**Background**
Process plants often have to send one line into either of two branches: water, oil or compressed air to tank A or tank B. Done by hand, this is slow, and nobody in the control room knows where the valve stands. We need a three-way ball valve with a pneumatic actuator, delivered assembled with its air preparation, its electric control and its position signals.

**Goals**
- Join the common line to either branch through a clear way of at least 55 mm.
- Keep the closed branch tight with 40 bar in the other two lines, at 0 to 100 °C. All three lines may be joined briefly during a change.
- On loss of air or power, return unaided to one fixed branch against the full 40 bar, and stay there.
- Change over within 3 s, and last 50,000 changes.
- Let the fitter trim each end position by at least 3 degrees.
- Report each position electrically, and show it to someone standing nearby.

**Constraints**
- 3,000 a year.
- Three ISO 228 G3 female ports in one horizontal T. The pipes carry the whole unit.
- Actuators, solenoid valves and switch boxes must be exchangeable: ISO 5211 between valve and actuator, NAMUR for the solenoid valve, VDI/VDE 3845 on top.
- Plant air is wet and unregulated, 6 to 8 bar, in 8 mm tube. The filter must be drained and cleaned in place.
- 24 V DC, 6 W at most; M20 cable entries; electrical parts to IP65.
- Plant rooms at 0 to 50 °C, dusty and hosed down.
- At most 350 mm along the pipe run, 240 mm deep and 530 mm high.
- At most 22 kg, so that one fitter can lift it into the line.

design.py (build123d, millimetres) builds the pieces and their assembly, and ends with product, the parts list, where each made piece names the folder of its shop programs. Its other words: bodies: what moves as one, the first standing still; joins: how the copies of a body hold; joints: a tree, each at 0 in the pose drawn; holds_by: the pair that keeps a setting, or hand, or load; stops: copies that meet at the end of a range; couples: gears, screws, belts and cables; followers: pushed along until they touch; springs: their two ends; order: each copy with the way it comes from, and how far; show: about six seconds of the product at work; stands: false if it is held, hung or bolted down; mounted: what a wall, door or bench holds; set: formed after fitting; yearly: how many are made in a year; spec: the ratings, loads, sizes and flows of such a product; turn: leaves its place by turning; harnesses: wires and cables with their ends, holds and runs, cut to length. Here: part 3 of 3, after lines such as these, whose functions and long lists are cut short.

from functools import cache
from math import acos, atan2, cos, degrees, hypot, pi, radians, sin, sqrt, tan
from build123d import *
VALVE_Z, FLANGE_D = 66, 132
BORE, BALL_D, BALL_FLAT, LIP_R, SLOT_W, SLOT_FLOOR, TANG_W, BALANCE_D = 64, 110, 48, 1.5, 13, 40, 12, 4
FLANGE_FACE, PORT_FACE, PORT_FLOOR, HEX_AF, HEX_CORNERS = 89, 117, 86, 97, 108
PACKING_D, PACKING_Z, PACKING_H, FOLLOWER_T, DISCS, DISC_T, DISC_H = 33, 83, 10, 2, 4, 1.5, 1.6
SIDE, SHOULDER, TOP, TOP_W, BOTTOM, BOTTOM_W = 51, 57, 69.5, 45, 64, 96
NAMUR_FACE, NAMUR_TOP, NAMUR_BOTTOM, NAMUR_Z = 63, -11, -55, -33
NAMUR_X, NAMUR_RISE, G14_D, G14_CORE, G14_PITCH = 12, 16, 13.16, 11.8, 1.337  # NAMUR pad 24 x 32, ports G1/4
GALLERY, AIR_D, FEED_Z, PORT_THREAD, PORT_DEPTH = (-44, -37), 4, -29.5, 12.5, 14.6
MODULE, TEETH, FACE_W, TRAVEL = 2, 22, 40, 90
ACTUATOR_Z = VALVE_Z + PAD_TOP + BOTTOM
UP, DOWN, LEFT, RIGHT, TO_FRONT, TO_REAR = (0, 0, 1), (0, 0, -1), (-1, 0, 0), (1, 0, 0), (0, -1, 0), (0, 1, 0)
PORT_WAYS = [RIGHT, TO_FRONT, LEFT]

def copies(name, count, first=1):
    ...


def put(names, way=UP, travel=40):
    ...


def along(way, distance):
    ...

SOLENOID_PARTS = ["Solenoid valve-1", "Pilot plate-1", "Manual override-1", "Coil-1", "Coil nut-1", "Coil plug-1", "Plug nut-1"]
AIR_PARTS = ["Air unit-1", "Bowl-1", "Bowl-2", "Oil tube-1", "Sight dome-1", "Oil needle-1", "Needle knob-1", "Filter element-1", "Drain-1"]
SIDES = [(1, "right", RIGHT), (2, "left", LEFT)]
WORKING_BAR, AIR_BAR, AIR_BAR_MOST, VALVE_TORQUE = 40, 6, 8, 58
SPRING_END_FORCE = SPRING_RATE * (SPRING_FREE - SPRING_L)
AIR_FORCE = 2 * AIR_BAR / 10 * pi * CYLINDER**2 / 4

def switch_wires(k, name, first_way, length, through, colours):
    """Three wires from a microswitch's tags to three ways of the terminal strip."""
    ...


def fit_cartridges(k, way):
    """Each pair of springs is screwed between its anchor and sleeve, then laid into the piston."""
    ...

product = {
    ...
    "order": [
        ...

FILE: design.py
        *[put(name, UP, 60) for name in ("Packing-1", "Packing follower-1", *copies("Disc spring", DISCS), "Gland-1")], put("Ball-1", TO_FRONT, 140),
        *[step for k, way in enumerate(PORT_WAYS, 1) for step in (
            {"group": f"port {k}", "steps": [put(f"Port cap-{k}"), *[put(f"{name}-{k}", along(way, -1), 45) for name in ("Seat seal", "Seat", "Cap gasket")]]}, put(f"@port {k}", way, 50))],
        {"group": "actuator", "steps": [
            put("Housing-1"), put("Top bush-1", DOWN, 130), put("Stop cam-1", RIGHT, 130),
            {"group": "pinion", "steps": [put("Pinion-1"), put(["Lower pinion seal-1", "Pinion guide ring-1"], DOWN, 20), put("Upper pinion seal-1", UP, 30)]},
            put("@pinion", DOWN, 160), put("Thrust washer-1"), put("Shim washer-1"), put("Circlip-1"), put("Indicator cap-1"),
            *[step for k, side, way in SIDES for step in (  # both racks roll in together as the pinion is turned
                {"group": f"{side} piston", "steps": [put(f"Piston-{k}"), put([f"Piston seal-{k}", f"Piston guide ring-{k}"], way, 25), put(f"Rack pad-{k}", (0, -way[0], 0), 10)]},
                put(f"@{side} piston", way, 150))],
            *[step for k, side, way in SIDES for step in (
                *fit_cartridges(k, way), put(f"End cap seal-{k}", way, 45), put(f"{side.title()} end cap-1", way, 45), put(copies("End cap screw", 4, 4 * k - 3), way, 45))],
            *[step for k in (1, 2) for step in (
                {"group": f"stop {k}", "steps": [put(f"Stop bolt-{k}"), *[put(f"{name}-{k}", TO_REAR, 50) for name in ("Lock nut", "Stop washer", "Stop seal")]]}, put(f"@stop {k}", TO_FRONT, 60))]]},
        put("@actuator"), put(copies("Pad washer", 4), DOWN, 10), put(copies("Pad bolt", 4), DOWN, 26),
        put(copies("Bracket foot", 2)), put("Air unit bracket-1"), put(copies("Foot screw", 2) + copies("Long foot screw", 2)),
        {"group": "switch box", "steps": [
            put("Box base-1"), put(["Microswitch-1", "Switch lever-1"]), put(["Microswitch-2", "Switch lever-2"]), put(copies("Switch screw", 2)),
            {"group": "shaft", "steps": [put("Box shaft-1"), put("Shaft clip-2", LEFT, 20), put("Yellow cam-1", UP, 60), put("Cam spring-1", UP, 60), put("Red cam-1", UP, 45), put("Shaft clip-3", LEFT, 20),
                                         put("Shaft seal-1", DOWN, 30), put("Shaft seal-2", UP, 30)]},
            put("@shaft", UP, 55), put("Shaft clip-1", LEFT, 60),
            put("Terminal strip-1"), put(copies("Strip screw", 2)), put("Earth washer-1"), put("Earth screw-1"), put("Cable gland-1", TO_FRONT), put("Entry plug-1", TO_REAR),
            put("Cover seal-1"), put("Box cover-1", UP, 45), put(copies("Cover washer", 4)), put(copies("Cover screw", 4)),
            put("Beacon-1"), put("Beacon mask-1"), put("Dome seal-1"), put("Dome-1"), put(copies("Dome screw", 4)),
            {"group": "bridge", "steps": [put("Bracket bridge-1"), *[put(copies("Bridge nut", 2, 2 * k - 1), along(way, -1), 10) for k, _, way in SIDES]]},
            put("@bridge", DOWN), put(copies("Box bolt", 4), DOWN)]},
        put("@switch box", UP, 130),
        *[put(copies(name, 2, 2 * k - 1), way, 15) for k, _, way in SIDES for name in ("Bridge washer", "Bridge screw")],
        {"group": "solenoid", "steps": [put(SOLENOID_PARTS), put(["Plug screw-1", *copies("Silencer", 2)], DOWN), put(["Push-in fitting-1", "Release ring-1"], DOWN), put(copies("Port seal", 2), TO_REAR, 10)]},
        put("@solenoid", TO_FRONT), put(copies("Solenoid screw", 2), TO_FRONT),
        {"group": "air unit", "steps": [put(AIR_PARTS), put(["Push-in fitting-2", "Release ring-2"], TO_REAR),
                                        {"group": "hanger", "steps": [put("Regulator bracket-1"), put("Air unit bolt-1", LEFT, 25)]}, put("@hanger", UP, 45), put("Panel nut-1", UP, 45)]},
        put("@air unit", LEFT, 80), put("Air unit washer-1", RIGHT, 20), put("Air unit nut-1", RIGHT, 20),
    ],
    # Plant air enters the filter-regulator by its push-in fitting, at the rear. The installer pipes the lubricator's G1/4 outlet, at the front, to the solenoid valve's
    # push-in fitting with 8 mm tube, and lays the cables to coil plug and terminal strip
    "harnesses": [switch_wires(1, "Lower", 3, 70, [(-14, 25), (6, 20), (16, 9)], ("yellow", "white", "blue")), switch_wires(2, "Upper", 0, 60, [(-14, 27), (4, 25)], ("red", "black", "green"))],
    "spec": {
        "size": [315, 212, 480], "grams": 23000, "volts": 24, "watts": 4.8, "ip": 65,
        "mates": [*[[cap, "G3"] for cap in copies("Port cap", 3)], ["Valve body-1", "F07 valve top"], ["Housing-1", "F07 actuator"], ["Housing-1", "NAMUR pad"], ["Air unit-1", "G1/4"],
                  ["Housing-1", "F10 actuator", [0, 0, ACTUATOR_Z - BOTTOM], DOWN]],  # F10's bolt circle, with the square and recess of F07
        # Each rated force is that on both pistons, the springs' at the end of the return
        "work": [{"drive": "right stroke", "by": by, "out": "turn", "travel": TRAVEL, "newtons": 1000 * VALVE_TORQUE, "rated": round(force)} for by, force in (("fluid", AIR_FORCE), ("spring", SPRING_END_FORCE))],
        "loads": [{"in": "Valve body-1", "bar": WORKING_BAR}, {"in": "Housing-1", "bar": AIR_BAR_MOST}, {"joint": "turn", "newton_metres": VALVE_TORQUE}],
        "flows": [{"of": "water", "bar": WORKING_BAR, "in": [0, 10 - PORT_FACE, VALVE_Z], "out": [side * (PORT_FACE - 10), 0, VALVE_Z], "open": {"turn": a}, "shut": {"turn": TRAVEL - a}, "bore": BORE}
                  for side, a in ((-1, 0), (1, TRAVEL))] + [{"of": "air", "bar": AIR_BAR_MOST, "in": [NAMUR_X, 5 - NAMUR_FACE, ACTUATOR_Z + NAMUR_Z], "out": [30, 0, ACTUATOR_Z], "bore": AIR_D - 1}],
    },
    "show": [{"move": {"turn": TRAVEL}, "seconds": 2}, {"move": {"turn": TRAVEL}, "seconds": 1}, {"move": {"turn": 0}, "seconds": 2}, {"move": {"turn": 0}, "seconds": 1}],
    "stands": False,
    "mounted": copies("Port cap", 3),
}
